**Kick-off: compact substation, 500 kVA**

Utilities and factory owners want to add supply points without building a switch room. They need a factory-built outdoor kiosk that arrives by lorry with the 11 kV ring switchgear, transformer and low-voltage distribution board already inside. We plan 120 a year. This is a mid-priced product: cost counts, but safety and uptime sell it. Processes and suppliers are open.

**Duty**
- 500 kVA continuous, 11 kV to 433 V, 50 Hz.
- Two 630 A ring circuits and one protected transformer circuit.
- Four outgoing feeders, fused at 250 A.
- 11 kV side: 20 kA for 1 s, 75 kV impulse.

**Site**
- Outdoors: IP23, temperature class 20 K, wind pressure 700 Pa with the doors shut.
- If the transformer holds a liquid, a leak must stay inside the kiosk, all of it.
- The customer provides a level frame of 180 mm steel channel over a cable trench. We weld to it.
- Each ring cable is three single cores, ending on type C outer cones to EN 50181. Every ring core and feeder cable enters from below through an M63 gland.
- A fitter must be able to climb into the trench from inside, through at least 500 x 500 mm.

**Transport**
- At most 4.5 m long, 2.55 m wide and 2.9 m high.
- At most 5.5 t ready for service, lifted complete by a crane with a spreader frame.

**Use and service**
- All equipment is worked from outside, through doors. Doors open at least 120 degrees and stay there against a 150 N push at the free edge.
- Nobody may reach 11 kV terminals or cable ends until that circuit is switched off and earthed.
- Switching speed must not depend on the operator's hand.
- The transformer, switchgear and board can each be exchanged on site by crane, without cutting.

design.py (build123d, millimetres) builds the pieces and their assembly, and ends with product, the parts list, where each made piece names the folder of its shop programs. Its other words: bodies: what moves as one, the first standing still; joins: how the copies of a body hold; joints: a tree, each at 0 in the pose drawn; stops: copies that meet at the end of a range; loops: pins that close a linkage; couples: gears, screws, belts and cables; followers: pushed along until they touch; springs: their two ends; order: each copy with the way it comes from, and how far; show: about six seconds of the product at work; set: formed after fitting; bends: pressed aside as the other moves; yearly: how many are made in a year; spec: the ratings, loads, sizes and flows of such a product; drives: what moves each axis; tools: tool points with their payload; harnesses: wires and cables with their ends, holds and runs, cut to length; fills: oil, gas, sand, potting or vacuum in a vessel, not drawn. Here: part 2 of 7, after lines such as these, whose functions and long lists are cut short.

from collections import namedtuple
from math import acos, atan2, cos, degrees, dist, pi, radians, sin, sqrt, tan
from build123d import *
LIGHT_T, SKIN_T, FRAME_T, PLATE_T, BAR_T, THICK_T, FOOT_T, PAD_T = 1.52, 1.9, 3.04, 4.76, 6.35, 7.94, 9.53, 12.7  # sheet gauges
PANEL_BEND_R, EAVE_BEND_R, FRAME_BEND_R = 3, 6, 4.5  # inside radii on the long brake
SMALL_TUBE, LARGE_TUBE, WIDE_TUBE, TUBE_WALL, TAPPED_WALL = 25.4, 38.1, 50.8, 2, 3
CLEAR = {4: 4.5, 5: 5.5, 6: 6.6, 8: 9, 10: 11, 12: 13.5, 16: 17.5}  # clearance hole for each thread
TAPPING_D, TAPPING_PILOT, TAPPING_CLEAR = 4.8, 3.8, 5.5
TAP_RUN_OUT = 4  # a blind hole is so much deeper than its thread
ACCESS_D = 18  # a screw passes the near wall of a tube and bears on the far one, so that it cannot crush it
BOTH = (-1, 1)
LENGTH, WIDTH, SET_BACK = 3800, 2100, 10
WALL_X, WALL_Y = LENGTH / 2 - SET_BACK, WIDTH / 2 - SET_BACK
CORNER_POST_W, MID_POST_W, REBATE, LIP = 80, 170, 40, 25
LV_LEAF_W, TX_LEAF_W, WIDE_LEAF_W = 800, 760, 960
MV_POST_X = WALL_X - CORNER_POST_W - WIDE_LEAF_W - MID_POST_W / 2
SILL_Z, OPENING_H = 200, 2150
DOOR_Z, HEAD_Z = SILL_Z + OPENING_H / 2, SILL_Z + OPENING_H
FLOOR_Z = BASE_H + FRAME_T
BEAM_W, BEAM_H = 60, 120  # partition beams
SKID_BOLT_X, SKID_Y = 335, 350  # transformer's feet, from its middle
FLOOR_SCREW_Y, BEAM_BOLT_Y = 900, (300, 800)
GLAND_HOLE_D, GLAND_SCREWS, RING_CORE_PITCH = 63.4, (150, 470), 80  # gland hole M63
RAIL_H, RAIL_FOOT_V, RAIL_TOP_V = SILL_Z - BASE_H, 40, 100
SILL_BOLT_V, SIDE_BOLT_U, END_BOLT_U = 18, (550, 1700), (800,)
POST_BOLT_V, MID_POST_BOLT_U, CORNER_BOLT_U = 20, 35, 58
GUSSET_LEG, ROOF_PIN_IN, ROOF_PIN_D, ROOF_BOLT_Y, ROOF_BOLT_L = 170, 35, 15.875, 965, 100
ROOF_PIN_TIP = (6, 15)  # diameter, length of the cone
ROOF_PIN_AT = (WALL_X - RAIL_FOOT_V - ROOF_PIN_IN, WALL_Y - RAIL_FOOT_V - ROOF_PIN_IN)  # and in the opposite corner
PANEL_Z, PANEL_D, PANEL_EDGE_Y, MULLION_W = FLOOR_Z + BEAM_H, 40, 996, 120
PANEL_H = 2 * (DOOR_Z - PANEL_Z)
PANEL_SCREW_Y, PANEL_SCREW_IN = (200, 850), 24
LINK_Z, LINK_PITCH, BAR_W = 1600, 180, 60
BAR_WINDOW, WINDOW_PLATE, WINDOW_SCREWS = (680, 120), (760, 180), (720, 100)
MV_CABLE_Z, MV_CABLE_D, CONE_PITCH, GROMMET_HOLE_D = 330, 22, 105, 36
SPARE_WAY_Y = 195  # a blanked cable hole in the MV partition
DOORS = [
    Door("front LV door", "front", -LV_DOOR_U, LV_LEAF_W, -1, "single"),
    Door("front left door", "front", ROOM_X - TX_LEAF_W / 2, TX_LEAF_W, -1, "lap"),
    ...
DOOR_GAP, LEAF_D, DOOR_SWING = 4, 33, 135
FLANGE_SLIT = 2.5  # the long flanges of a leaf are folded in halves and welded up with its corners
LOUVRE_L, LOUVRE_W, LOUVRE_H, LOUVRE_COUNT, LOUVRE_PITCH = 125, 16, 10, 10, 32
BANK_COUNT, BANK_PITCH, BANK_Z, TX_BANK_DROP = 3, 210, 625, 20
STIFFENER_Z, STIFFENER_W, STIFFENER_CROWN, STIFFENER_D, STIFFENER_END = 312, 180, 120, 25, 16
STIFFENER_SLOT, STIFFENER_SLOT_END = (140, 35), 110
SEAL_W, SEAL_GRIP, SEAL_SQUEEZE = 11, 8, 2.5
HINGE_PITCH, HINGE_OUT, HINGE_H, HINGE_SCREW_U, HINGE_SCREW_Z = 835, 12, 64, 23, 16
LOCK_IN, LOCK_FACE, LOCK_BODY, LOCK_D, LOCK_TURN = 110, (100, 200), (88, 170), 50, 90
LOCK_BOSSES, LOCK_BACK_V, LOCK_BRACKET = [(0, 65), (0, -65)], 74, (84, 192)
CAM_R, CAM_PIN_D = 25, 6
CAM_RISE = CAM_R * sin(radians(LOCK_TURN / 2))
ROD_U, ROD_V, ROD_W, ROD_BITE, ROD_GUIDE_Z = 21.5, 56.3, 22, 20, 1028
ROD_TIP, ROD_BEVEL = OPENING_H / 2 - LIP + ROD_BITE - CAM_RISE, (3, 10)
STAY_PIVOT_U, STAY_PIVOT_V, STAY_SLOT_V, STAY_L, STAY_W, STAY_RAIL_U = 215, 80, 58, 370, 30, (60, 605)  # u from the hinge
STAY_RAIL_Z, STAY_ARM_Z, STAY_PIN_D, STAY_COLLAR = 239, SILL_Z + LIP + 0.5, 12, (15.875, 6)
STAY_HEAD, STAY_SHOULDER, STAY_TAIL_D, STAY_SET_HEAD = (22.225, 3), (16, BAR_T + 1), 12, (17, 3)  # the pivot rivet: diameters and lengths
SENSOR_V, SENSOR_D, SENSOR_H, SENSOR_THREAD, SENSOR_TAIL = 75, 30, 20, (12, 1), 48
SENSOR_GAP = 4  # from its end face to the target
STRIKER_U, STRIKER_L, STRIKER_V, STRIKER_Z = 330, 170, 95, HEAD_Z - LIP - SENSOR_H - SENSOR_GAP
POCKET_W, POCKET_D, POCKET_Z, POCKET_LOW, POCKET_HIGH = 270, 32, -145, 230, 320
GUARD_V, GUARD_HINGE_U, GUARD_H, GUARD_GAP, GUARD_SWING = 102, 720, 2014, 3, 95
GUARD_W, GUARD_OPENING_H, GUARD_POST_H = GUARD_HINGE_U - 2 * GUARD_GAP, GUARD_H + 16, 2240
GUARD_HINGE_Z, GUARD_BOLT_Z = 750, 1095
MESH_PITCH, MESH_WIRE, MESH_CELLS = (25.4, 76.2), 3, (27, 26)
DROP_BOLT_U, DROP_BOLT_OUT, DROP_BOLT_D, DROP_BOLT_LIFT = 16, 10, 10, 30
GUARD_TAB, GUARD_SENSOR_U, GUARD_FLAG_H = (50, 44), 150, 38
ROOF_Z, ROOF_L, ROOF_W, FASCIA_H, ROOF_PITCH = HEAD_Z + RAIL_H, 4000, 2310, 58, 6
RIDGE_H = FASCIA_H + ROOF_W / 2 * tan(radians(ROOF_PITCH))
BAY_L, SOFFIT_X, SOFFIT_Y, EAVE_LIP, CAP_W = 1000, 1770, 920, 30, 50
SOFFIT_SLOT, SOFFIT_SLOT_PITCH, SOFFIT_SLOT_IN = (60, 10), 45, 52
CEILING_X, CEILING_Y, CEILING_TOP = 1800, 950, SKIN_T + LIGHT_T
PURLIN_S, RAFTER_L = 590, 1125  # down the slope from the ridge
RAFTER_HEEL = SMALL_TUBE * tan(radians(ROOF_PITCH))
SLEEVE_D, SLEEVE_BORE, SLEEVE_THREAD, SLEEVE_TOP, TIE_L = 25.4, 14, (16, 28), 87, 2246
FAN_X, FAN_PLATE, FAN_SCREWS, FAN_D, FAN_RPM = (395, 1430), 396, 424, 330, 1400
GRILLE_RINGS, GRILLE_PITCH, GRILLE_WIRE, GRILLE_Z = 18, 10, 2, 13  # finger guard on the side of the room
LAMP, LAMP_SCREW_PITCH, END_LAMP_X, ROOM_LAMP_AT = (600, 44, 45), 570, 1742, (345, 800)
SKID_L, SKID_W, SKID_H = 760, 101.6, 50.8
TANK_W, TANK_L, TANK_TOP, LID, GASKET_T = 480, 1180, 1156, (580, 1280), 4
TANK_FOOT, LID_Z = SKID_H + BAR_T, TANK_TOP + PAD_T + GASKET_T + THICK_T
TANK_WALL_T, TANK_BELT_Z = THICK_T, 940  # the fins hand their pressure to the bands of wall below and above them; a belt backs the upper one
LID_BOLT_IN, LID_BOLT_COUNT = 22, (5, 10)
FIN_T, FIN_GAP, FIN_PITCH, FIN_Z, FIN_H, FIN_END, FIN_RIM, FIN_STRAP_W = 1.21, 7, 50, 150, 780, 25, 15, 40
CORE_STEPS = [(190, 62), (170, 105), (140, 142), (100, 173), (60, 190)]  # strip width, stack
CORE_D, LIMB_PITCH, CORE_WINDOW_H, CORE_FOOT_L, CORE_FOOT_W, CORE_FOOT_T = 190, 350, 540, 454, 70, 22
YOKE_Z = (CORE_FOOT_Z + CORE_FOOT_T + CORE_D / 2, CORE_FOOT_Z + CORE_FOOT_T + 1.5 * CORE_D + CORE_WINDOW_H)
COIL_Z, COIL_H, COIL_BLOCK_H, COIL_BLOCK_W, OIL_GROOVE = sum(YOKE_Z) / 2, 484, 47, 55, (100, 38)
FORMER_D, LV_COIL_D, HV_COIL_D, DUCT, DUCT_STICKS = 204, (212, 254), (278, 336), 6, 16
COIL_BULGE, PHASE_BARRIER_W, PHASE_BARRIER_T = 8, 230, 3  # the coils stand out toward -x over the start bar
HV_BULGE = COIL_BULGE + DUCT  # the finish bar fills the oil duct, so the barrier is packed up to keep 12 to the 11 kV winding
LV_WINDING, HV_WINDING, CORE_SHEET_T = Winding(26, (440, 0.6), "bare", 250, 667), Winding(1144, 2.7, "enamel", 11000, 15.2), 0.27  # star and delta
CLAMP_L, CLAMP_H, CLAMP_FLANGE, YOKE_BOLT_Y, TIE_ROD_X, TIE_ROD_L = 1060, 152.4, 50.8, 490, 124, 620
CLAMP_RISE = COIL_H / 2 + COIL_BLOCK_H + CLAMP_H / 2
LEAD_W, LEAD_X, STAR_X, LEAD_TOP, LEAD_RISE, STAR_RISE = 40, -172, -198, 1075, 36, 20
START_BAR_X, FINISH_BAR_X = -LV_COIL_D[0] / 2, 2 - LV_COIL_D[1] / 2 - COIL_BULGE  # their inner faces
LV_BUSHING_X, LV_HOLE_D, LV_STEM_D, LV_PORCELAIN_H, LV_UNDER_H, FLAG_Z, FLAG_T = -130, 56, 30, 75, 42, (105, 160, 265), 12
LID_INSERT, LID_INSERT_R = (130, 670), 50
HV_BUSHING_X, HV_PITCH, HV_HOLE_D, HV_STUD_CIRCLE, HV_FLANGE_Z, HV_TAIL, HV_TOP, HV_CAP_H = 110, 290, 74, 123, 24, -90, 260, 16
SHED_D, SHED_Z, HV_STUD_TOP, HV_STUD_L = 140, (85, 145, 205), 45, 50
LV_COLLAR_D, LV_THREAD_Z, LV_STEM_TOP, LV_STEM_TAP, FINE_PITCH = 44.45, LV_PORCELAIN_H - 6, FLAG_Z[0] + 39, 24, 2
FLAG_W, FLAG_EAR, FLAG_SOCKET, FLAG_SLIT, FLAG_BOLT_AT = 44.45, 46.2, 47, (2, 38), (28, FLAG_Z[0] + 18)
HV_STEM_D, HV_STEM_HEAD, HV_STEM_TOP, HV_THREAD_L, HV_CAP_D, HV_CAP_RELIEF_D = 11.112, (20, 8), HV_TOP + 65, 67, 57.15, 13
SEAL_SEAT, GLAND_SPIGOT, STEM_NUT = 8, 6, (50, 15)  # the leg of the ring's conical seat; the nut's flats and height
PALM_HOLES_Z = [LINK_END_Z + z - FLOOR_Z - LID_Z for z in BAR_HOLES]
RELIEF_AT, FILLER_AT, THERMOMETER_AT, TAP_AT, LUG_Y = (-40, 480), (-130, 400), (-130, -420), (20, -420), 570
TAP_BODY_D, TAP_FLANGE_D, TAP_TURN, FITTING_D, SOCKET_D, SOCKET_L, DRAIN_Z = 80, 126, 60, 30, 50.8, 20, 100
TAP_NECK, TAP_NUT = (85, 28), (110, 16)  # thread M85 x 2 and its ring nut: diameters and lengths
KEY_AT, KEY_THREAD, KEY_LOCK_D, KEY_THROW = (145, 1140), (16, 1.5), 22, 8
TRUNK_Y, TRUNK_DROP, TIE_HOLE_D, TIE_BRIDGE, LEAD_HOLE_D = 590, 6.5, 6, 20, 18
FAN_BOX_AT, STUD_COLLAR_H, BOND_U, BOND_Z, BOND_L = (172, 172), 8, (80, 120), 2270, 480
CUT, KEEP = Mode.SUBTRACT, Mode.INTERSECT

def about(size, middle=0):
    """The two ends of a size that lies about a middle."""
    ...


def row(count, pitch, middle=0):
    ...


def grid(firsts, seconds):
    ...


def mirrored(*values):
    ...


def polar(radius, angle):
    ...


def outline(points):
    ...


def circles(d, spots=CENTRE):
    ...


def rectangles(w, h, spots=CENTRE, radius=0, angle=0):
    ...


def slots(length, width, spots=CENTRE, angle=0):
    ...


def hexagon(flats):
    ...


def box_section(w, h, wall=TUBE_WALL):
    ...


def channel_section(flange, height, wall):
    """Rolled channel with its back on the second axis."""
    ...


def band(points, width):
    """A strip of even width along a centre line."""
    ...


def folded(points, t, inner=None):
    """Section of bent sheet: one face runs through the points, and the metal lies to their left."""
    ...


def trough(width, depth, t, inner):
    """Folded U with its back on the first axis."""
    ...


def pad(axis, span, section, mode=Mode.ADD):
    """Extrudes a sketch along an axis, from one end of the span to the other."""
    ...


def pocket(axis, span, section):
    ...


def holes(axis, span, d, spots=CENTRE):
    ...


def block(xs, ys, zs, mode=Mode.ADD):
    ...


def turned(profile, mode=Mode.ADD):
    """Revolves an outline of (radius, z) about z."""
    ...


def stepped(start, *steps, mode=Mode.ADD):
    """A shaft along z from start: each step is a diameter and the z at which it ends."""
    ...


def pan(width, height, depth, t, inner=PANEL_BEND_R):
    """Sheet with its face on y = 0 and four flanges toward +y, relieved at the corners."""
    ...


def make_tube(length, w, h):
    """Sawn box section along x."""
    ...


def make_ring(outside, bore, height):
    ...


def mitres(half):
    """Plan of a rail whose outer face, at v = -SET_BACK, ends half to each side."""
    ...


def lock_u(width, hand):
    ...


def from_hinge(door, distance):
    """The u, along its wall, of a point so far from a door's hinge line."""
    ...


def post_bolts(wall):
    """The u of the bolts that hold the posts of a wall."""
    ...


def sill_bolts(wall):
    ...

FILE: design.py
def make_ring_rail(wall, stretch, head=False):
    """Sill or head rail with its door rebate; z = 0 is the ledge that meets the posts. Side rails are spliced at the MV post."""
    half, up = (WIDTH if wall == "MV" else LENGTH) / 2, -1 if head else 1
    splice = MV_POST_X if wall == "front" else -MV_POST_X
    start, end = {"whole": (-half, half), "left": (-half, splice), "right": (splice, half)}[stretch]
    section = [(RAIL_TOP_V, LIP), (REBATE, LIP), (REBATE, 0), (-SET_BACK, 0), (-SET_BACK, -RAIL_H), (RAIL_FOOT_V, -RAIL_H)]
    doors = [door for door in DOORS if door.wall == wall and start < door.u < end]
    locking = [door for door in doors if door.kind != "lap"]
    step, bend = (up * LIP, up * (LIP - FRAME_T)), FRAME_BEND_R + FRAME_T
    outer = (-SET_BACK, bend - SET_BACK)
    square_ends = [((-SET_BACK, FRAME_T - SET_BACK), (0, -RAIL_H)), (outer, (0, -bend)), (outer, (bend - RAIL_H, -RAIL_H)),
                   ((REBATE - FRAME_BEND_R, REBATE + FRAME_T), (-FRAME_T, LIP)), ((REBATE, REBATE + bend), (LIP - bend, LIP))]  # webs and bends at the mitres
    with BuildPart() as part:
        pad("X", (start, end), folded([(v, up * z) for v, z in section][::up], FRAME_T, FRAME_BEND_R))
        pad("Z", about(2 * RAIL_H), mitres(half), KEEP)
        for side, (vs, zs) in grid(BOTH, square_ends):
            block((side * half, side * (half - SET_BACK - vs[1])), vs, (up * zs[0], up * zs[1]), CUT)
        holes("Z", (0, -up * FRAME_T), CLEAR[10], [(u, POST_BOLT_V) for u in post_bolts(wall) if start < u < end])
        keepers = [(door.u + lock_u(door.width, door.hand) + up * ROD_U, ROD_V + PLATE_T / 2 + 0.7) for door in locking]
        pocket("Z", step, rectangles(ROD_W + 6, PLATE_T + 2, keepers))
        if head:
            holes("Z", step, SENSOR_THREAD[0], [(from_hinge(door, STRIKER_U), SENSOR_V) for door in locking])  # M12 x 1
        else:
            holes("Z", step, STAY_TAIL_D + 0.1, [(from_hinge(door, STAY_PIVOT_U), STAY_PIVOT_V) for door in doors])
            holes("Z", (-RAIL_H, FRAME_T - RAIL_H), CLEAR[10], [(u, SILL_BOLT_V) for u in sill_bolts(wall) if start < u < end])
    return part.part


def post(section):
    """A post along z, its two lips cut back at each end to clear the rebates of sill and head."""
    short = REBATE - FRAME_BEND_R - FRAME_T
    ends = [tuple(Vector(*root) + (Vector(*tip) - Vector(*root)) * (short / REBATE))[:2] for tip, root in (section[1:3], section[-2:-4:-1])]
    pad("Z", about(OPENING_H), folded([ends[0], *section[2:-2], ends[1]], FRAME_T, FRAME_BEND_R))
    pad("Z", about(OPENING_H - 2 * LIP - 1), folded(section, FRAME_T, FRAME_BEND_R))


def make_corner_post():
    w = CORNER_POST_W
    with BuildPart() as part:
        post([(REBATE, w + LIP), (REBATE, w), (0, w), (0, 0), (w, 0), (w, REBATE), (w + LIP, REBATE)])
        for axis in "XY":
            holes(axis, (0, FRAME_T), CLEAR[8], hinge_holes(w - HINGE_SCREW_U))
    return part.part


def make_mid_post():
    half = MID_POST_W / 2
    with BuildPart() as part:
        post([(-half - LIP, REBATE), (-half, REBATE), (-half, 0), (half, 0), (half, REBATE), (half + LIP, REBATE)])
        holes("Y", (0, FRAME_T), CLEAR[8], hinge_holes(half - HINGE_SCREW_U))
    return part.part


def make_corner_post_plate():
    near, far, deep = FRAME_T, CORNER_POST_W - FRAME_T, REBATE - 4
    with BuildPart() as part:
        pad("Z", about(FOOT_T), outline([(near, near), (far, near), (far, deep), (deep, deep), (deep, far), (near, far)]))
        fillet(part.edges().filter_by(Axis.Z), FRAME_BEND_R + 1)
        holes("Z", about(FOOT_T), 10, [(CORNER_BOLT_U, POST_BOLT_V), (POST_BOLT_V, CORNER_BOLT_U)])  # M10
    return part.part


def make_mid_post_plate():
    with BuildPart() as part:
        block(about(MID_POST_W - 2 * FRAME_T), (FRAME_T, REBATE - 4), about(FOOT_T))
        fillet(part.edges().filter_by(Axis.Z), FRAME_BEND_R + 1)
        holes("Z", about(FOOT_T), 10, grid(mirrored(MID_POST_BOLT_U), [POST_BOLT_V]))  # M10
    return part.part


def make_gusset():
    with BuildPart() as part:
        pad("Z", (-FRAME_T, 0), outline([(0, 0), (GUSSET_LEG, 0), (GUSSET_LEG, 10), (10, GUSSET_LEG), (0, GUSSET_LEG)]))
        holes("Z", (-FRAME_T, 0), ROOF_PIN_D + 1.6, [(ROOF_PIN_IN, ROOF_PIN_IN)])
    return part.part


def make_partition_beam():
    """Channel across the kiosk; the ends of its web close the hollow of the sill or head."""
    ledge = SILL_Z - FRAME_T - FLOOR_Z
    with BuildPart() as part:
        pad("X", about(2 * (WALL_Y - RAIL_TOP_V - 2)), folded([(BEAM_W, BEAM_H), (0, BEAM_H), (0, 0), (BEAM_W, 0)], FRAME_T))
        block(about(2 * (WALL_Y - REBATE - 9)), (0, FRAME_T), (10, ledge + LIP))
        block(about(2 * WALL_Y), (0, FRAME_T), (10, ledge))
        holes("Y", (0, FRAME_T), GROMMET_HOLE_D, [(TRUNK_Y, BEAM_H / 2)])
        holes("Z", (0, FRAME_T), CLEAR[8], grid(mirrored(*BEAM_BOLT_Y), [BEAM_W / 2]))
        holes("Z", (BEAM_H - FRAME_T, BEAM_H), 6, grid(mirrored(*PANEL_SCREW_Y), [PANEL_SCREW_IN]))  # M6
        holes("Y", (0, FRAME_T), 6, grid(mirrored(WALL_Y - GUARD_V - LARGE_TUBE / 2), [DOOR_Z - GUARD_BOLT_Z - FLOOR_Z]))  # M6
    return part.part


def make_partition_panel(room, side):
    width, middle = PANEL_EDGE_Y - MULLION_W / 2, (PANEL_EDGE_Y + MULLION_W / 2) / 2
    with BuildPart() as part:
        pan(width, PANEL_H, PANEL_D, LIGHT_T)
        holes("Z", about(PANEL_H), CLEAR[6], [(y - middle, PANEL_SCREW_IN) for y in PANEL_SCREW_Y])
        if room == "LV":  # one window for all four bars, so that no steel lies between the phases
            pocket("Y", (0, PANEL_D), rectangles(*BAR_WINDOW, [(-middle, LINK_Z - DOOR_Z)]))
            holes("Y", (0, LIGHT_T), TAPPING_PILOT, grid([WINDOW_SCREWS[0] / 2 - middle], about(WINDOW_SCREWS[1], LINK_Z - DOOR_Z)))
        else:
            holes("Y", (0, LIGHT_T), GROMMET_HOLE_D, [(CONE_PITCH - middle, MV_CABLE_Z - DOOR_Z)])
            holes("Y", (0, LIGHT_T), GLAND_HOLE_D, [(SPARE_WAY_Y - middle, MV_CABLE_Z - DOOR_Z)] if side < 0 else [])
        if side < 0:
            mirror(about=Plane.YZ, mode=Mode.REPLACE)
    return part.part


def make_mullion(height, cable=False):
    with BuildPart() as part:
        pad("Z", (0, height), trough(MULLION_W, PANEL_D, LIGHT_T, PANEL_BEND_R))
        if cable:
            holes("Y", (0, LIGHT_T), GROMMET_HOLE_D, [(0, MV_CABLE_Z - PANEL_Z)])
    return part.part


# ======================================== Doors ========================================


def hinge_holes(u):
    """A screw and a locating peg for each of the three hinges."""
    return [(u, z + dz) for z in row(3, HINGE_PITCH) for dz in mirrored(HINGE_SCREW_Z)]


def louvre_hood():
    """The form of one louvre: it stands out toward -y and opens downward."""
    half = LOUVRE_L / 2
    with BuildPart() as hood:
        pad("X", about(LOUVRE_L), outline([(0, -LOUVRE_W / 2), (0, LOUVRE_W / 2), (-LOUVRE_H, -LOUVRE_W / 2)]))
        pad("Z", about(LOUVRE_W), outline([(-half, 0), (LOUVRE_H - half, -LOUVRE_H), (half - LOUVRE_H, -LOUVRE_H), (half, 0)]), KEEP)
    return hood.part


def louvre_spots(width):
    banks = about(2 * BANK_Z, -TX_BANK_DROP if width == TX_LEAF_W else 0)
    return grid(row(BANK_COUNT, BANK_PITCH), [z for bank in banks for z in row(LOUVRE_COUNT, LOUVRE_PITCH, bank)])


def make_leaf(width, hand, lock=True):
    hood = louvre_hood()
    with BuildPart() as part:
        pan(width - 2 * DOOR_GAP, OPENING_H - 2 * DOOR_GAP, LEAF_D, SKIN_T)
        pocket("Y", (0, LEAF_D), rectangles(2 * (PANEL_BEND_R + SKIN_T), FLANGE_SLIT, grid(about(width - 2 * DOOR_GAP), [0])))
        holes("Y", (0, SKIN_T), CLEAR[8], hinge_holes(hand * (width / 2 - HINGE_SCREW_U)))
        if lock:
            pocket("Y", (0, SKIN_T), rectangles(LOCK_BODY[0] + 0.6, LOCK_BODY[1] + 0.6, [(lock_u(width, hand), 0)]))
        for v, mode in ((0, Mode.ADD), (SKIN_T, CUT)):
            with Locations(*[(u, v, z) for u, z in louvre_spots(width)]):
                add(hood, mode=mode)
    return part.part


def make_stiffener(width):
    foot, crown, count = STIFFENER_W / 2, STIFFENER_CROWN / 2, 4 if width == WIDE_LEAF_W else 3
    with BuildPart() as part:
        pad("X", about(width - 2 * STIFFENER_END), folded([(0, foot), (0, crown), (STIFFENER_D, crown), (STIFFENER_D, -crown), (0, -crown), (0, -foot)], LIGHT_T, PANEL_BEND_R))
        pocket("Y", (STIFFENER_D, STIFFENER_D + LIGHT_T), slots(*STIFFENER_SLOT, grid(row(count, (width - 2 * STIFFENER_SLOT_END) / (count - 1)), [0])))
    return part.part


def make_lap_strip():
    """Welded inside the free edge of a lap leaf; the other leaf shuts on it."""
    with BuildPart() as part:
        pad("Z", about(OPENING_H - 2 * LIP - 6), folded([(0, 8), (0, REBATE), (40, REBATE)], SKIN_T))
    return part.part


def make_door_seal(width, closed=True):
    """Bulb seal that clips over the leaf's flanges, drawn as far as it stands before the door squeezes it"""
    w, h, span = width - 2 * DOOR_GAP, OPENING_H - 2 * DOOR_GAP, (LEAF_D - SEAL_GRIP, REBATE + SEAL_SQUEEZE)
    with BuildPart() as part:
        pad("Y", span, rectangles(w + 2, h + 2))
        pocket("Y", span, rectangles(w + 2 - 2 * SEAL_W, h + 2 - 2 * SEAL_W))
        pocket("Y", (span[0], LEAF_D), rectangles(w, h) - rectangles(w - 2 * SKIN_T, h - 2 * SKIN_T))
        if not closed:
            block((w / 2 - SEAL_W, width), span, about(OPENING_H), CUT)
    return part.part


def make_document_pocket():
    half, flat = POCKET_W / 2, POCKET_W / 2 - 6
    with BuildPart() as part:
        pad("Z", (2 * LIGHT_T, POCKET_HIGH), folded([(-half - 18, 0), (-half, 0), (-half, POCKET_D), (half, POCKET_D), (half, 0), (half + 18, 0)], LIGHT_T))
        pad("X", about(2 * flat), folded([(1, 0), (POCKET_D + LIGHT_T, 0), (POCKET_D + LIGHT_T, 20)], LIGHT_T))
        pocket("Y", (0, POCKET_D + LIGHT_T), outline([(-POCKET_W, POCKET_LOW), (-flat, POCKET_LOW), (flat, POCKET_HIGH), (-POCKET_W, POCKET_HIGH)]))
        pocket("Y", (POCKET_D, POCKET_D + LIGHT_T), slots(210, 16, grid([0], row(3, 65, 145)), degrees(atan2(POCKET_HIGH - POCKET_LOW, 2 * flat))))
    return part.part


def make_striker():
    """Its web passes under the face of the door switch as the leaf shuts."""
    with BuildPart() as part:
        pad("X", about(STRIKER_L), folded([(SKIN_T, 30), (SKIN_T, 0), (STRIKER_V, 0), (STRIKER_V, 30)], SKIN_T))
    return part.part


def make_door_sensor():
    """Screws in by its tail, which holds two push-in terminals."""
    with BuildPart() as part:
        stepped(-SENSOR_TAIL, (SENSOR_THREAD[0], 8), (SENSOR_D, SENSOR_H))
        pad("Z", (0, 8), hexagon(24))
    return part.part


def make_hinge_half(fixed, screwed=True):
    """Half of a surface hinge about z: the fixed half lies toward +x and carries the pin."""
    side, reach, knuckle = 1 if fixed else -1, 34 if screwed else 26, HINGE_H / 4
    with BuildPart() as part:
        pad("Y", (0 if screwed else HINGE_OUT / 2, HINGE_OUT), rectangles(reach - 10, HINGE_H, [(side * (reach + 10) / 2, 0)]))
        for span in [(-HINGE_H / 2, -knuckle), (knuckle, HINGE_H / 2)] if fixed else [about(2 * knuckle - 0.2)]:
            pad("Z", span, circles(18))
            block((0, side * 14), (0, HINGE_OUT), span)
        if fixed:
            pad("Z", about(HINGE_H), circles(8))
        else:
            holes("Z", about(HINGE_H), 8.1)
        if screwed:
            holes("Y", (1, HINGE_OUT), 8, [(side * HINGE_SCREW_U, HINGE_SCREW_Z)])  # M8, blind from behind
            pad("Y", (HINGE_OUT, HINGE_OUT + 1.8), circles(8.8, [(side * HINGE_SCREW_U, -HINGE_SCREW_Z)]))
    return part.part


def make_lock_pan():
    with BuildPart() as part:
        pad("Y", (-4, 0), rectangles(*LOCK_FACE, radius=10))
        pad("Y", (0, LOCK_D), rectangles(*LOCK_BODY, radius=6))
        pocket("Y", (-4, 30), rectangles(LOCK_BODY[0] - 6, LOCK_BODY[1] - 6, radius=6))
        block((13, 42), (4, 30), (-11, -6))  # padlock rib and stop when locked
        block((6, 11), (4, 30), (-42, -13))  # stop when open
        holes("Z", (-11, -6), 8, [(28, 14)])
        holes("Y", (30, LOCK_D), 14.1)
        pad("Y", (LOCK_D, LOCK_BACK_V), circles(14, LOCK_BOSSES))
        holes("Y", (LOCK_BACK_V - 14, LOCK_BACK_V), 6, LOCK_BOSSES)  # M6
    return part.part


def make_lock_handle():
    """With the lock's own two-pin cam for the rods."""
    face, pins = ROD_V - 0.3, [(-side * CAM_RISE, side * CAM_RISE) for side in BOTH]
    with BuildPart() as part:
        pad("Y", (4, 24), rectangles(76, 12, radius=3))
        pad("Y", (2, 29.9), circles(24))
        pad("Y", (29.9, face), circles(14))
        pad("Y", (LOCK_D + 0.1, face), slots(2 * CAM_R + 20, 22, angle=-LOCK_TURN / 2))
        pad("Y", (face, ROD_V + PLATE_T + 3), circles(CAM_PIN_D, pins))
        holes("Z", about(12), 8, [(28, 14)])  # padlock
    return part.part


def make_lock_rod():
    """A cam pin runs in its cross slot; the bevel draws the leaf onto its seal."""
    with BuildPart() as part:
        block(about(ROD_W), (0, PLATE_T), (-10, ROD_TIP))
        pocket("Y", (0, PLATE_T), slots(14.2, CAM_PIN_D + 0.25))
        pocket("X", about(ROD_W), outline([(0, ROD_TIP - ROD_BEVEL[1]), (ROD_BEVEL[0], ROD_TIP), (0, ROD_TIP)]))
    return part.part


def make_lock_bracket():
    """Clamps the pan to the leaf and guides the inner ends of both rods."""
    half, back = LOCK_BRACKET[1] / 2, LOCK_BACK_V + SKIN_T
    with BuildPart() as part:
        pad("X", about(LOCK_BRACKET[0]), folded([(SKIN_T, -half), (back, -half), (back, half), (SKIN_T, half)], SKIN_T))
        for side in BOTH:
            block(about(ROD_W + 0.5, -side * ROD_U), (0, ROD_V + PLATE_T + 0.25), (side * half, side * (half - SKIN_T)), CUT)
        holes("Y", (LOCK_BACK_V, back), CLEAR[6], LOCK_BOSSES)
    return part.part


def make_rod_guide():
    """Stands close to the sill or head, so that the rod overhangs it little."""
    with BuildPart() as part:
        pad("X", about(40), folded([(SKIN_T, 35), (SKIN_T, 0), (ROD_V + 14, 0)], FRAME_T))
        pocket("Z", (0, FRAME_T), rectangles(ROD_W + 0.5, PLATE_T + 0.5, [(0, ROD_V + PLATE_T / 2)]))
    return part.part


def stay_reach(angle):
    """How far from the hinge the stay's pin stands in its rail when the door is open by an angle."""
    c, s, deep = cos(radians(angle)), sin(radians(angle)), STAY_PIVOT_V + HINGE_OUT
    across = STAY_PIVOT_U * s + deep * c - STAY_SLOT_V - HINGE_OUT
    return STAY_PIVOT_U * c - deep * s + sqrt(STAY_L**2 - across**2)


def stay_catch():
    """How far from the hinge the hole lies into which the pin's collar drops."""
    return stay_reach(DOOR_SWING) + (STAY_COLLAR[0] + 0.5 - STAY_PIN_D) / 2


def make_stay_rail(hand):
    """Its origin is on the hinge line. The pin's collar rides on it, drops into the round end of the slot and holds the door open."""
    near, far = stay_catch() - STAY_PIN_D / 2, stay_reach(0) + STAY_PIN_D
    with BuildPart() as part:
        pad("X", STAY_RAIL_U, folded([(SKIN_T, 30), (SKIN_T, -FRAME_T), (STAY_SLOT_V + 24, -FRAME_T)], FRAME_T))
        pocket("Z", (-FRAME_T, 0), slots(far - near, STAY_PIN_D + 0.3, [((near + far) / 2, STAY_SLOT_V)]))
        holes("Z", (-FRAME_T, 0), STAY_COLLAR[0] + 0.5, [(stay_catch(), STAY_SLOT_V)])
        holes("Z", (-FRAME_T, 0), STAY_HEAD[0] + 1, [(STAY_PIVOT_U, STAY_PIVOT_V)])  # the rivet goes in here
        if hand > 0:
            mirror(about=Plane.YZ, mode=Mode.REPLACE)
    return part.part


def make_stay_arm():
    with BuildPart() as part:
        pad("Z", (0, BAR_T), slots(STAY_L + STAY_W, STAY_W, [(STAY_L / 2, 0)]))
        holes("Z", (0, BAR_T), STAY_SHOULDER[0] + 0.3)
        holes("Z", (0, BAR_T), STAY_PIN_D + 0.1, [(STAY_L, 0)])
    return part.part


def make_stay_pin():
    rail = STAY_RAIL_Z - STAY_ARM_Z
    with BuildPart() as part:
        stepped(0, (STAY_PIN_D, rail), (STAY_COLLAR[0], rail + STAY_COLLAR[1]))
    return part.part


def make_stay_pivot(upset=True):
    """A shoulder rivet, whose tail is upset under the sill."""
    d, height = STAY_SET_HEAD
    tail = [-FRAME_T - height, (d, -FRAME_T)] if upset else [-FRAME_T - height * (d / STAY_TAIL_D) ** 2]
    with BuildPart() as part:
        stepped(*tail, (STAY_TAIL_D, 0), STAY_SHOULDER, (STAY_HEAD[0], STAY_SHOULDER[1] + STAY_HEAD[1]))
    return part.part


# ======================================== Mesh guards ========================================


def make_guard_post():
    with BuildPart() as part:
        pad("Z", about(GUARD_POST_H), box_section(LARGE_TUBE, LARGE_TUBE))
        holes("X", (0, LARGE_TUBE / 2), CLEAR[6], grid([0], mirrored(GUARD_BOLT_Z)))
        holes("X", (-LARGE_TUBE / 2, 0), ACCESS_D, grid([0], mirrored(GUARD_BOLT_Z)))
    return part.part


def make_guard_transom(header=False):
    with BuildPart() as part:
        pad("X", about(2 * (TX_LEAF_W - LARGE_TUBE)), box_section(LARGE_TUBE, LARGE_TUBE, TAPPED_WALL))
        if header:
            holes("Y", (0, LARGE_TUBE / 2), LEAD_HOLE_D, [(GUARD_SENSOR_U, -2)])
            holes("Y", (-LARGE_TUBE / 2, 0), SENSOR_THREAD[0], [(GUARD_SENSOR_U, -2)])  # M12 x 1
    return part.part


def make_guard_stop():
    """Lies on the threshold: both leaves shut against its back, and the drop bolt enters its tongue."""
    back = SMALL_TUBE + FRAME_T
    with BuildPart() as part:
        pad("X", about(120), folded([(-DROP_BOLT_OUT - 12, 0), (back, 0), (back, 18)], FRAME_T))
        holes("Z", (0, FRAME_T), DROP_BOLT_D + 1, [(DROP_BOLT_U, -DROP_BOLT_OUT)])
    return part.part


def make_guard_flag():
    """Lies on the top rail and turns up before the face of the trip switch"""
    front = -SENSOR_H - SENSOR_GAP - FRAME_T
    with BuildPart() as part:
        pad("X", about(GUARD_TAB[0]), folded([(front, GUARD_FLAG_H), (front, 0), (GUARD_TAB[1] / 2, 0)], FRAME_T))
    return part.part


def make_guard_mesh():
    """Welded wire mesh, drawn as a flat grid"""
    cell = Wire.make_rect(*[pitch - MESH_WIRE for pitch in MESH_PITCH])
    rim = Wire.make_rect(*[count * pitch + MESH_WIRE for count, pitch in zip(MESH_CELLS, MESH_PITCH)])
    with BuildPart() as part:
        pad("Y", (0, MESH_WIRE), Face(rim, [Pos(*spot) * cell for spot in grid(*map(row, MESH_CELLS, MESH_PITCH))]))
    return part.part


def make_drop_bolt_case():
    """Its lock frees the bolt only for the key from the fuse switch, and keeps that key until the bolt is home again."""
    with BuildPart() as part:
        block(about(34), (-20, DROP_BOLT_OUT), (90, 160))
        pad("Y", (-32, -20), circles(KEY_LOCK_D, [(0, 125)]))
        block(about(3), (-32, -22), about(12, 125), CUT)
        block(about(17), (DROP_BOLT_OUT - 3, DROP_BOLT_OUT), (10, 300))
        for span in ((10, 40), (200, 230), (240 + DROP_BOLT_LIFT, 300)):
            pad("Z", span, circles(DROP_BOLT_D + 6))
        holes("Z", (10, 300), DROP_BOLT_D + 0.2)
    return part.part


def make_drop_bolt():
    with BuildPart() as part:
        pad("Z", (-25, 305), circles(DROP_BOLT_D))
        chamfer(part.edges().sort_by(Axis.Z)[0], 2)
        block((0, 45), about(6), (230, 240))
    return part.part


# ======================================== Roof ========================================


def roof_height(y):
    """The underside of the skin."""
    return RIDGE_H - abs(y) * tan(radians(ROOF_PITCH))


def slope(s=0):
    """A place under the skin of the +y slope, s down from the ridge."""
    return Pos(0, 0, RIDGE_H) * Rot(X=-ROOF_PITCH) * Pos(0, s, 0)


def make_eave():
    edge = ROOF_W / 2
    with BuildPart() as part:
        pad("X", about(ROOF_L - 2 * SKIN_T), folded([(SOFFIT_Y, 0), (edge, 0), (edge, FASCIA_H), (edge - EAVE_LIP, roof_height(edge - EAVE_LIP))], SKIN_T, EAVE_BEND_R))
        pocket("Z", (0, SKIN_T), rectangles(*SOFFIT_SLOT, grid(row(86, SOFFIT_SLOT_PITCH), [edge - SOFFIT_SLOT_IN]), angle=90))
        holes("Z", (0, SKIN_T), ROOF_PIN_D + 0.2, [ROOF_PIN_AT])
        holes("Z", (0, SKIN_T), CLEAR[12], grid(mirrored(BAY_L), [ROOF_BOLT_Y]))
    return part.part


def make_gable():
    edge = ROOF_W / 2
    with BuildPart() as part:
        pad("X", (-SKIN_T, 0), outline([(-edge, 0), (edge, 0), (edge, FASCIA_H), (0, RIDGE_H), (-edge, FASCIA_H)]))
        block((-SKIN_T, 0), about(2 * SOFFIT_Y + 6), (0, 6), CUT)  # bend reliefs
        pad("Y", about(2 * SOFFIT_Y), folded([(SOFFIT_X - ROOF_L / 2, 0), (0, 0), (0, 20)], SKIN_T))
        pocket("Z", (0, SKIN_T), rectangles(*SOFFIT_SLOT, grid([-SOFFIT_SLOT_IN], row(40, SOFFIT_SLOT_PITCH))))
    return part.part


def make_roof_lug():
    with BuildPart() as part:  # on the head ring
        block(about(80), (-22, WALL_Y - RAIL_FOOT_V - ROOF_BOLT_Y), (-FOOT_T, 0))
        holes("Z", (-FOOT_T, 0), 12)  # M12
    return part.part


def make_roof_pin():
    with BuildPart() as part:  # finds the hole in a gusset as the roof is lowered
        turned([(0, -25), (ROOF_PIN_TIP[0] / 2, -25), (ROOF_PIN_D / 2, ROOF_PIN_TIP[1] - 25), (ROOF_PIN_D / 2, 8), (0, 8)])
    return part.part


def make_roof_sleeve():
    """A roof bolt passes down it; with the bolt out, its M16 mouth takes a lifting eye."""
    with BuildPart() as part:
        pad("Z", (SKIN_T, SLEEVE_TOP), circles(SLEEVE_D))
        holes("Z", (0, SLEEVE_TOP), SLEEVE_BORE)
        holes("Z", (SLEEVE_TOP - SLEEVE_THREAD[1], SLEEVE_TOP), SLEEVE_THREAD[0])
    return part.part


def make_truss_tie():
    with BuildPart() as part:
        add(make_tube(TIE_L, WIDE_TUBE, SMALL_TUBE))
        holes("Z", about(SMALL_TUBE), SLEEVE_D + 0.1, grid(mirrored(ROOF_BOLT_Y), [0]))
    return part.part


def lamp_screws(end):
    return grid([END_LAMP_X], about(LAMP_SCREW_PITCH)) if end else grid(about(LAMP_SCREW_PITCH, ROOM_LAMP_AT[0]), [ROOM_LAMP_AT[1]])


def make_ceiling(end):
    with BuildPart() as part:
        block((BAY_L, CEILING_X) if end else (0, BAY_L), about(2 * CEILING_Y), (0, LIGHT_T))
        pocket("Z", (0, LIGHT_T), rectangles(FAN_PLATE + 4, FAN_PLATE + 4, [(FAN_X[end], 0)], 10))
        holes("Z", (0, LIGHT_T), TAPPING_PILOT, grid(about(FAN_SCREWS, FAN_X[end]), about(FAN_SCREWS)) + lamp_screws(end))
        holes("Z", (0, LIGHT_T), TIE_HOLE_D, tie_holes(end))
    return part.part


def make_rafter():
    """Lies along y under z = 0, with a plumb cut at the ridge."""
    with BuildPart() as part:
        pad("Y", (0, RAFTER_L), Pos(0, -SMALL_TUBE / 2) * box_section(WIDE_TUBE, SMALL_TUBE))
        pocket("X", about(WIDE_TUBE), outline([(0, 0), (0, -SMALL_TUBE), (RAFTER_HEEL, -SMALL_TUBE)]))
        with Locations(slope().inverse() * Pos(0, ROOF_BOLT_Y)):
            Cylinder(SLEEVE_D / 2 + 0.05, 2 * SLEEVE_TOP, mode=CUT)
    return part.part


def make_truss_web():
    foot, reach, drop = CEILING_TOP + SMALL_TUBE, ROOF_BOLT_Y - 40, SMALL_TUBE / cos(radians(ROOF_PITCH))
    with BuildPart() as part:
        pad("X", about(SKIN_T), outline([(-reach, foot), (reach, foot), *[(y, roof_height(y) - drop) for y in (reach, 0, -reach)]]))
        pocket("X", about(SKIN_T), slots(180, 40, grid(row(4, 240), [foot + 38])))  # air passes from bay to bay
    return part.part


def make_roof_sheet(length, lift, sleeves):
    """A skin or seam cap, bent at the ridge, with holes or notches at the x of the sleeves."""
    rise = lift / cos(radians(ROOF_PITCH))
    with BuildPart() as part:
        pad("X", about(length), folded([(y, roof_height(y) + rise) for y in (-ROOF_W / 2, 0, ROOF_W / 2)], SKIN_T))
        for x, side in grid(sleeves, BOTH):
            with Locations(Pos(x, side * ROOF_BOLT_Y, roof_height(ROOF_BOLT_Y) + rise + SKIN_T / 2) * Rot(X=-side * ROOF_PITCH)):
                Cylinder(SLEEVE_D / 2 + 0.3, 20, mode=CUT)
    return part.part


def make_fan_case():
    with BuildPart() as part:
        pad("Z", (-1.5, 0), rectangles(FAN_SCREWS + 22, FAN_SCREWS + 22, radius=10))
        pad("Z", (0, 22), rectangles(FAN_PLATE, FAN_PLATE, radius=12))
        pocket("Z", (-1.5, 20.5), rectangles(FAN_PLATE - 3, FAN_PLATE - 3, radius=10.5))
        holes("Z", (-1.5, 0), TAPPING_CLEAR, grid(about(FAN_SCREWS), about(FAN_SCREWS)))
        holes("Z", (20, 22), FAN_D + 30)
        r = FAN_D / 2 + 3
        turned([(r + 12, 20.5), (r + 14, 20.5), (r + 14, 22), (r + 2, 36), (r + 2, 84), (r, 84), (r, 35)])  # bell mouth
        for ring in row(6, 20, 105):  # guard
            pad("Z", (81, 84), circles(2 * ring + 3) - circles(2 * ring - 3))
        for angle in (45, 135):
            pad("Z", (80, 84), rectangles(2 * r + 2, 8, angle=angle))
        for ring in range(1, GRILLE_RINGS + 1):  # finger guard under the inlet
            pad("Z", (GRILLE_Z, GRILLE_Z + GRILLE_WIRE), circles(2 * ring * GRILLE_PITCH + GRILLE_WIRE) - circles(2 * ring * GRILLE_PITCH - GRILLE_WIRE))
        for angle in (0, 90):
            pad("Z", (GRILLE_Z, 20.5), rectangles(FAN_PLATE - 10, GRILLE_WIRE, angle=angle))
        stepped(32, (20, 35), (12, 74), (95, 105))  # stator
        pad("Z", (-1.5, 21), rectangles(40, 40, [FAN_BOX_AT], 4))  # terminal box
    return part.part


def make_fan_rotor():
    with BuildPart() as part:
        with PolarLocations(FAN_D / 4 + 20, 5):
            with Locations(Pos(0, 0, 55) * Rot(X=22)):
                Box(FAN_D / 2 - 10, 84, 2)
        pad("Z", (0, 100), circles(FAN_D), KEEP)
        pad("Z", (35.1, 73.9), circles(100))
        holes("Z", (0, 100), 12.1)
    return part.part


def make_lamp():
    with BuildPart() as part:
        pad("Z", (-2, 0), rectangles(*LAMP[:2], radius=4))
        block(about(LAMP[0] - 70), about(LAMP[1]), (-LAMP[2], -2))
        fillet(part.edges().filter_by(Axis.X).group_by(Axis.Z)[0], 18)
        holes("Z", (-2, 0), TAPPING_CLEAR, grid(about(LAMP_SCREW_PITCH), [0]))
    return part.part


# ======================================== Transformer ========================================


def fin_wall_width(count):
    return 2 * FIN_END + (count - 1) * FIN_PITCH + FIN_GAP + 2 * FIN_T


def lid_bolts():
    xs, ys = (row(count, (size - 2 * LID_BOLT_IN) / (count - 1)) for count, size in zip(LID_BOLT_COUNT, LID))
    return grid((xs[0], xs[-1]), ys) + grid(xs[1:-1], (ys[0], ys[-1]))


def ring_of(count, circle, centre=(0, 0)):
    return [(centre[0] + x, centre[1] + y) for x, y in (polar(circle / 2, (k + 0.5) * 360 / count) for k in range(count))]


def make_skid():
    with BuildPart() as part:
        pad("X", about(SKID_L), Rot(Z=90) * channel_section(SKID_H, SKID_W, BAR_T))
        holes("Z", (0, BAR_T), CLEAR[12], grid(mirrored(SKID_BOLT_X), [0]))
    return part.part


def make_tank_wall(width, fins, drain=False):
    with BuildPart() as part:
        block(about(width), (-TANK_WALL_T, 0), (TANK_FOOT, LID_Z - THICK_T))
        pocket("Y", (-TANK_WALL_T, 0), rectangles(fin_wall_width(fins[0]) - 30, FIN_H - 24, [(0, FIN_Z + FIN_H / 2)], 5))
        if drain:
            holes("Y", (-TANK_WALL_T, 0), 22, [(0, DRAIN_Z)])
    return part.part


def make_fin_wall(count, depth):
    fins = grid(row(count, FIN_PITCH), [FIN_H / 2])
    with BuildPart() as part:
        block(about(fin_wall_width(count)), (0, FIN_T), (0, FIN_H))
        pad("Y", (0, depth), rectangles(FIN_GAP + 2 * FIN_T, FIN_H - 2 * FIN_RIM, fins))
        pocket("Y", (0, depth - FIN_T), rectangles(FIN_GAP, FIN_H - 2 * (FIN_RIM + FIN_T), fins))
    return part.part


def make_tank_frame(t, hole=0):
    """The tank's belt, its rim."""
    with BuildPart() as part:
        pad("Z", (0, t), rectangles(*LID, radius=10))
        pocket("Z", (0, t), rectangles(TANK_W, TANK_L))
        holes("Z", (0, t), hole, lid_bolts() if hole else [])
    return part.part


def bushing_studs():
    return [spot for y in row(3, HV_PITCH) for spot in ring_of(4, HV_STUD_CIRCLE, (HV_BUSHING_X, y))]


def make_tank_lid():
    through = (-THICK_T, 0)
    with BuildPart() as part:
        pad("Z", through, rectangles(*LID, radius=10))
        holes("Z", through, CLEAR[10], lid_bolts())
        pocket("Z", through, rectangles(*[size + 0.2 for size in LID_INSERT], [(LV_BUSHING_X, 0)], LID_INSERT_R + 0.1))
        holes("Z", through, HV_HOLE_D, grid([HV_BUSHING_X], row(3, HV_PITCH)))  # tank hole 24/250, EN 50180
        holes("Z", through, 10.2, bushing_studs())
        holes("Z", through, 22, [RELIEF_AT, FILLER_AT, THERMOMETER_AT])
        holes("Z", through, TAP_NECK[0] + 1, [TAP_AT])
    return part.part


def make_lid_insert():
    """Non-magnetic and welded tight into the lid, so that no ring of steel lies round one LV phase"""
    with BuildPart() as part:
        pad("Z", (-THICK_T, 0), rectangles(*LID_INSERT, radius=LID_INSERT_R))
        holes("Z", (-THICK_T, 0), LV_HOLE_D, grid([0], row(4, LINK_PITCH)))  # tank hole 1/1250, EN 50386
    return part.part


def make_lifting_lug():
    with BuildPart() as part:
        pad("Y", about(PAD_T), rectangles(90, 50, [(0, 25)]) + circles(90, [(0, 50)]))
        holes("Y", about(PAD_T), 40, [(0, 50)])
    return part.part


def make_hanger():
    with BuildPart() as part:  # hangs core and coils from the lid
        block(about(BAR_T), about(60), (-30, LID_Z - THICK_T - COIL_Z - CLAMP_RISE))
        holes("X", about(BAR_T), CLEAR[16])
    return part.part

def core_packets(axis, span, mitres):
    """Packets of strip, stepped to fill a circle, within an outline that is seen along x. The step-lap joints are drawn as plain mitres"""
    for width, stack in CORE_STEPS:
        pad(axis, span, rectangles(stack, width))
    pad("X", about(CORE_D), outline(mitres), KEEP)


def make_yoke():
    r, pitch = CORE_D / 2, LIMB_PITCH
    with BuildPart() as part:
        core_packets("Y", about(CLAMP_L), [(-pitch - r, -r), (pitch + r, -r), (pitch - r, r), (r, r), (0, 0), (-r, r), (r - pitch, r)])
    return part.part


def make_limb(outer):
    r, rise = CORE_D / 2, YOKE_Z[1] - YOKE_Z[0]
    far_side = [(r, -r), (r, rise + r)] if outer else [(0, 0), (r, r), (r, rise - r), (0, rise)]
    with BuildPart() as part:
        core_packets("Z", (-r, rise + r), [*far_side, (-r, rise - r), (-r, r)])
    return part.part


def make_yoke_clamp():
    with BuildPart() as part:
        pad("Y", about(CLAMP_L), Pos(CORE_D / 2, 0) * channel_section(CLAMP_FLANGE, CLAMP_H, BAR_T))
        holes("X", (0, CORE_D), CLEAR[16], grid(mirrored(YOKE_BOLT_Y), [0]))
        holes("Z", about(CLAMP_H), CLEAR[12], grid([TIE_ROD_X], row(2, LIMB_PITCH)))
    return part.part


def make_coil_block():
    """Presses the ends of the coils; oil and the LV leads pass through its grooves."""
    xs = (CORE_D / 2 + 2, CORE_D / 2 + COIL_BLOCK_W)
    with BuildPart() as part:
        block(xs, about(CLAMP_L), (0, COIL_BLOCK_H))
        pocket("X", xs, rectangles(OIL_GROOVE[0], 2 * OIL_GROOVE[1], grid(row(3, LIMB_PITCH), [0])))
        holes("Z", (0, COIL_BLOCK_H), CLEAR[12], grid([TIE_ROD_X], row(2, LIMB_PITCH)))
    return part.part


def coil_section(d, bulge=COIL_BULGE):
    return slots(d + bulge, d, [(-bulge / 2, 0)])


def make_coil_layer(bore, outside, inner_bulge=COIL_BULGE, outer_bulge=COIL_BULGE):
    with BuildPart() as part:
        pad("Z", (0, COIL_H), coil_section(outside, outer_bulge) - coil_section(bore, inner_bulge))
    return part.part


def make_coil_barrier():
    return make_coil_layer(LV_COIL_D[1] + 2 * DUCT, HV_COIL_D[0], COIL_BULGE, HV_BULGE)


def make_hv_winding():
    return make_coil_layer(*HV_COIL_D, HV_BULGE, HV_BULGE)


def make_lv_winding():
    """The foil begins on a bar inside the winding and ends on one outside it; it lies flat on each."""
    layer = make_coil_layer(*LV_COIL_D)
    with BuildPart() as part:
        add(layer)
        block((FINISH_BAR_X, START_BAR_X - BAR_T), about(LEAD_W), (0, COIL_H))
        block((START_BAR_X - BAR_T, 0), about(LEAD_W + 4), (0, COIL_H), CUT)
        block((-LV_COIL_D[1], FINISH_BAR_X), about(LV_COIL_D[1]), (0, COIL_H), CUT)
    return part.part


def make_duct_strip():
    """Wrapped round the LV winding from one edge of the finish bar to the other, so that oil can rise between the two windings."""
    layer = make_coil_layer(LV_COIL_D[1], LV_COIL_D[1] + 2 * DUCT)
    with BuildPart() as part:
        for k in range(DUCT_STICKS // 2):
            pad("Z", (0, COIL_H), rectangles(HV_COIL_D[1], 8, angle=(k + 0.5) * 360 / DUCT_STICKS))
        pad("Z", (0, COIL_H), coil_section(LV_COIL_D[1] + 1))
        add(layer, mode=KEEP)
        block((-HV_COIL_D[1], 0), about(LEAD_W + 2), (0, COIL_H), CUT)
    return part.part


def lead(bar_x, rise, plane_x, shape):
    """Flat copper along the whole width of the foil, out under the clamp, up in a plane and in under a bushing."""
    foot, out, top = COIL_Z - LV_WINDING.wire[0] / 2, COIL_Z + COIL_H / 2 + rise, LEAD_TOP - BAR_T
    pad("Y", about(CLAMP_L), folded([(bar_x, foot), (bar_x, out), (plane_x, out), (plane_x, top), (LV_BUSHING_X + 20, top)], BAR_T))
    pad("X", (STAR_X - 20, 0), shape, KEEP)


def dog_leg(start, end):
    return band([(start, 0), (start, LEAD_TOP - 215), (end, LEAD_TOP - 45), (end, LID_Z)], LEAD_W)


def make_phase_lead(phase):
    stem = row(4, LINK_PITCH)[phase + 1]
    with BuildPart() as part:
        lead(START_BAR_X, LEAD_RISE, LEAD_X, dog_leg(row(3, LIMB_PITCH)[phase], stem))
        holes("Z", (LEAD_TOP - BAR_T, LEAD_TOP), CLEAR[12], [(LV_BUSHING_X, stem)])
    return part.part


def make_star_lead():
    feet, stem, level = row(3, LIMB_PITCH), row(4, LINK_PITCH)[0], LEAD_TOP - 205
    comb = rectangles(2 * LIMB_PITCH + LEAD_W, LEAD_W, [(feet[1], level)]) + rectangles(LEAD_W, level, grid(feet, [level / 2]))
    with BuildPart() as part:
        lead(FINISH_BAR_X, STAR_RISE, STAR_X, comb + dog_leg(feet[0], stem))
        holes("Z", (LEAD_TOP - BAR_T, LEAD_TOP), CLEAR[12], [(LV_BUSHING_X, stem)])
    return part.part


def seal_mouth(stem_d, bore, top):
    """The end of a porcelain's outline: a cone, into which the spigot of the nut presses the seal against the stem."""
    wall = stem_d / 2 + SEAL_SEAT
    return [(wall, top), (wall, top - GLAND_SPIGOT), (bore, top - GLAND_SPIGOT - wall + bore)]


def make_gland_blank(stem_d, thread_d, height):
    with BuildPart() as part:
        stepped(-GLAND_SPIGOT, (stem_d + 2 * SEAL_SEAT - 0.6, 0), (HV_CAP_D, height))
        holes("Z", (-GLAND_SPIGOT, height), thread_d)
    return part.part


def make_stem_nut():
    blank = make_gland_blank(LV_STEM_D, LV_STEM_D, STEM_NUT[1])  # M30 x 2
    with BuildPart() as part:
        add(blank)
        pad("Z", (-GLAND_SPIGOT, STEM_NUT[1]), hexagon(STEM_NUT[0]), KEEP)
    return part.part


def make_lv_porcelain():
    bore, spigot = LV_STEM_D / 2 + 1, LV_HOLE_D / 2 - 1
    with BuildPart() as part:
        turned([(bore, -25), (spigot, -25), (spigot, GASKET_T), (50, GASKET_T), (50, 22), (38, 32), (38, 42), (48, 46), (48, 56), (34, LV_PORCELAIN_H),
                *seal_mouth(LV_STEM_D, bore, LV_PORCELAIN_H)])
    return part.part


def make_lv_under_porcelain():
    with BuildPart() as part:
        add(make_ring(90, LV_STEM_D + 2, LV_UNDER_H))
        holes("Z", (LV_UNDER_H - 22, LV_UNDER_H), LV_HOLE_D)
    return part.part


def make_lv_stem():
    tail = LEAD_TOP - LID_Z
    with BuildPart() as part:
        stepped(tail, (LV_COLLAR_D, -THICK_T - LV_UNDER_H), (LV_STEM_D, LV_STEM_TOP))  # M30 x 2
        chamfer(part.edges().sort_by(Axis.Z)[-1], 1.5)
        holes("Z", (tail, tail + LV_STEM_TAP + TAP_RUN_OUT), 12)  # M12
    return part.part


def make_flag():
    """Screws onto the stem and is pinched tight; its palm takes a bar end."""
    (low, shoulder, top), half = FLAG_Z, FLAG_W / 2
    with BuildPart() as part:
        block(about(FLAG_W), (-BAR_W / 2, FLAG_EAR), (low, shoulder))
        block(about(FLAG_T), about(BAR_W), (shoulder, top))
        fillet(part.edges().filter_by(Axis.X).sort_by_distance((0, BAR_W / 2, shoulder))[0], 9.525)
        holes("Z", (low, low + FLAG_SOCKET), LV_STEM_D)  # M30 x 2
        block(about(FLAG_SLIT[0]), about(2 * FLAG_EAR), (low, low + FLAG_SLIT[1]), CUT)
        holes("X", (-half, 0), 10, [FLAG_BOLT_AT])  # M10
        holes("X", (0, half), CLEAR[10], [FLAG_BOLT_AT])
        holes("X", about(FLAG_T), CLEAR[12], grid([0], PALM_HOLES_Z))
    return part.part


def make_hv_porcelain():
    bore, tail, neck, rim = 7, HV_HOLE_D / 2 - 2, 38, SHED_D / 2
    sheds = [point for z in SHED_Z for point in ((neck, z + 4), (rim, z - 4), (rim, z + 6), (neck, z + 28))]
    with BuildPart() as part:
        turned([(bore, HV_TAIL), (tail - 8, HV_TAIL), (tail, -30), (tail, GASKET_T), (52, GASKET_T), (52, HV_FLANGE_Z), (neck, HV_FLANGE_Z), *sheds, (30, HV_TOP),
                *seal_mouth(HV_STEM_D, bore, HV_TOP)])
        fillet([edge for edge in part.edges().filter_by(GeomType.CIRCLE) if edge.radius > rim - 1], 4)
    return part.part


def make_hv_stem():
    with BuildPart() as part:
        stepped(HV_TAIL - HV_STEM_HEAD[1], (HV_STEM_HEAD[0], HV_TAIL), (HV_STEM_D, HV_STEM_TOP - HV_THREAD_L), (12, HV_STEM_TOP))  # M12, rolled
    return part.part


def make_hv_cap():
    blank = make_gland_blank(HV_STEM_D, 12, HV_CAP_H)  # M12
    with BuildPart() as part:
        add(blank)
        fillet(part.edges().group_by(Axis.Z)[-1].sort_by(SortBy.RADIUS)[-1], 8)
        holes("Z", (-GLAND_SPIGOT, 0), HV_CAP_RELIEF_D)  # clears the run-out of the stem's thread
    return part.part


def make_bushing_clamp():
    with BuildPart() as part:
        add(make_ring(HV_STUD_CIRCLE + 32, 78, BAR_T))
        block(about(200), (-100, 1), (0, BAR_T), CUT)
        holes("Z", (0, BAR_T), CLEAR[10], ring_of(4, HV_STUD_CIRCLE)[:2])
    return part.part


def make_fitting(*steps, probe=0):
    """A valve or gauge with an M30 x 2 tail and a hexagon; the steps give its body."""
    with BuildPart() as part:
        stepped(-16, (FITTING_D, 0), *steps)
        pad("Z", (0, 12), hexagon(41))
        if probe:
            pad("Z", (-probe, 0), circles(14))
    return part.part
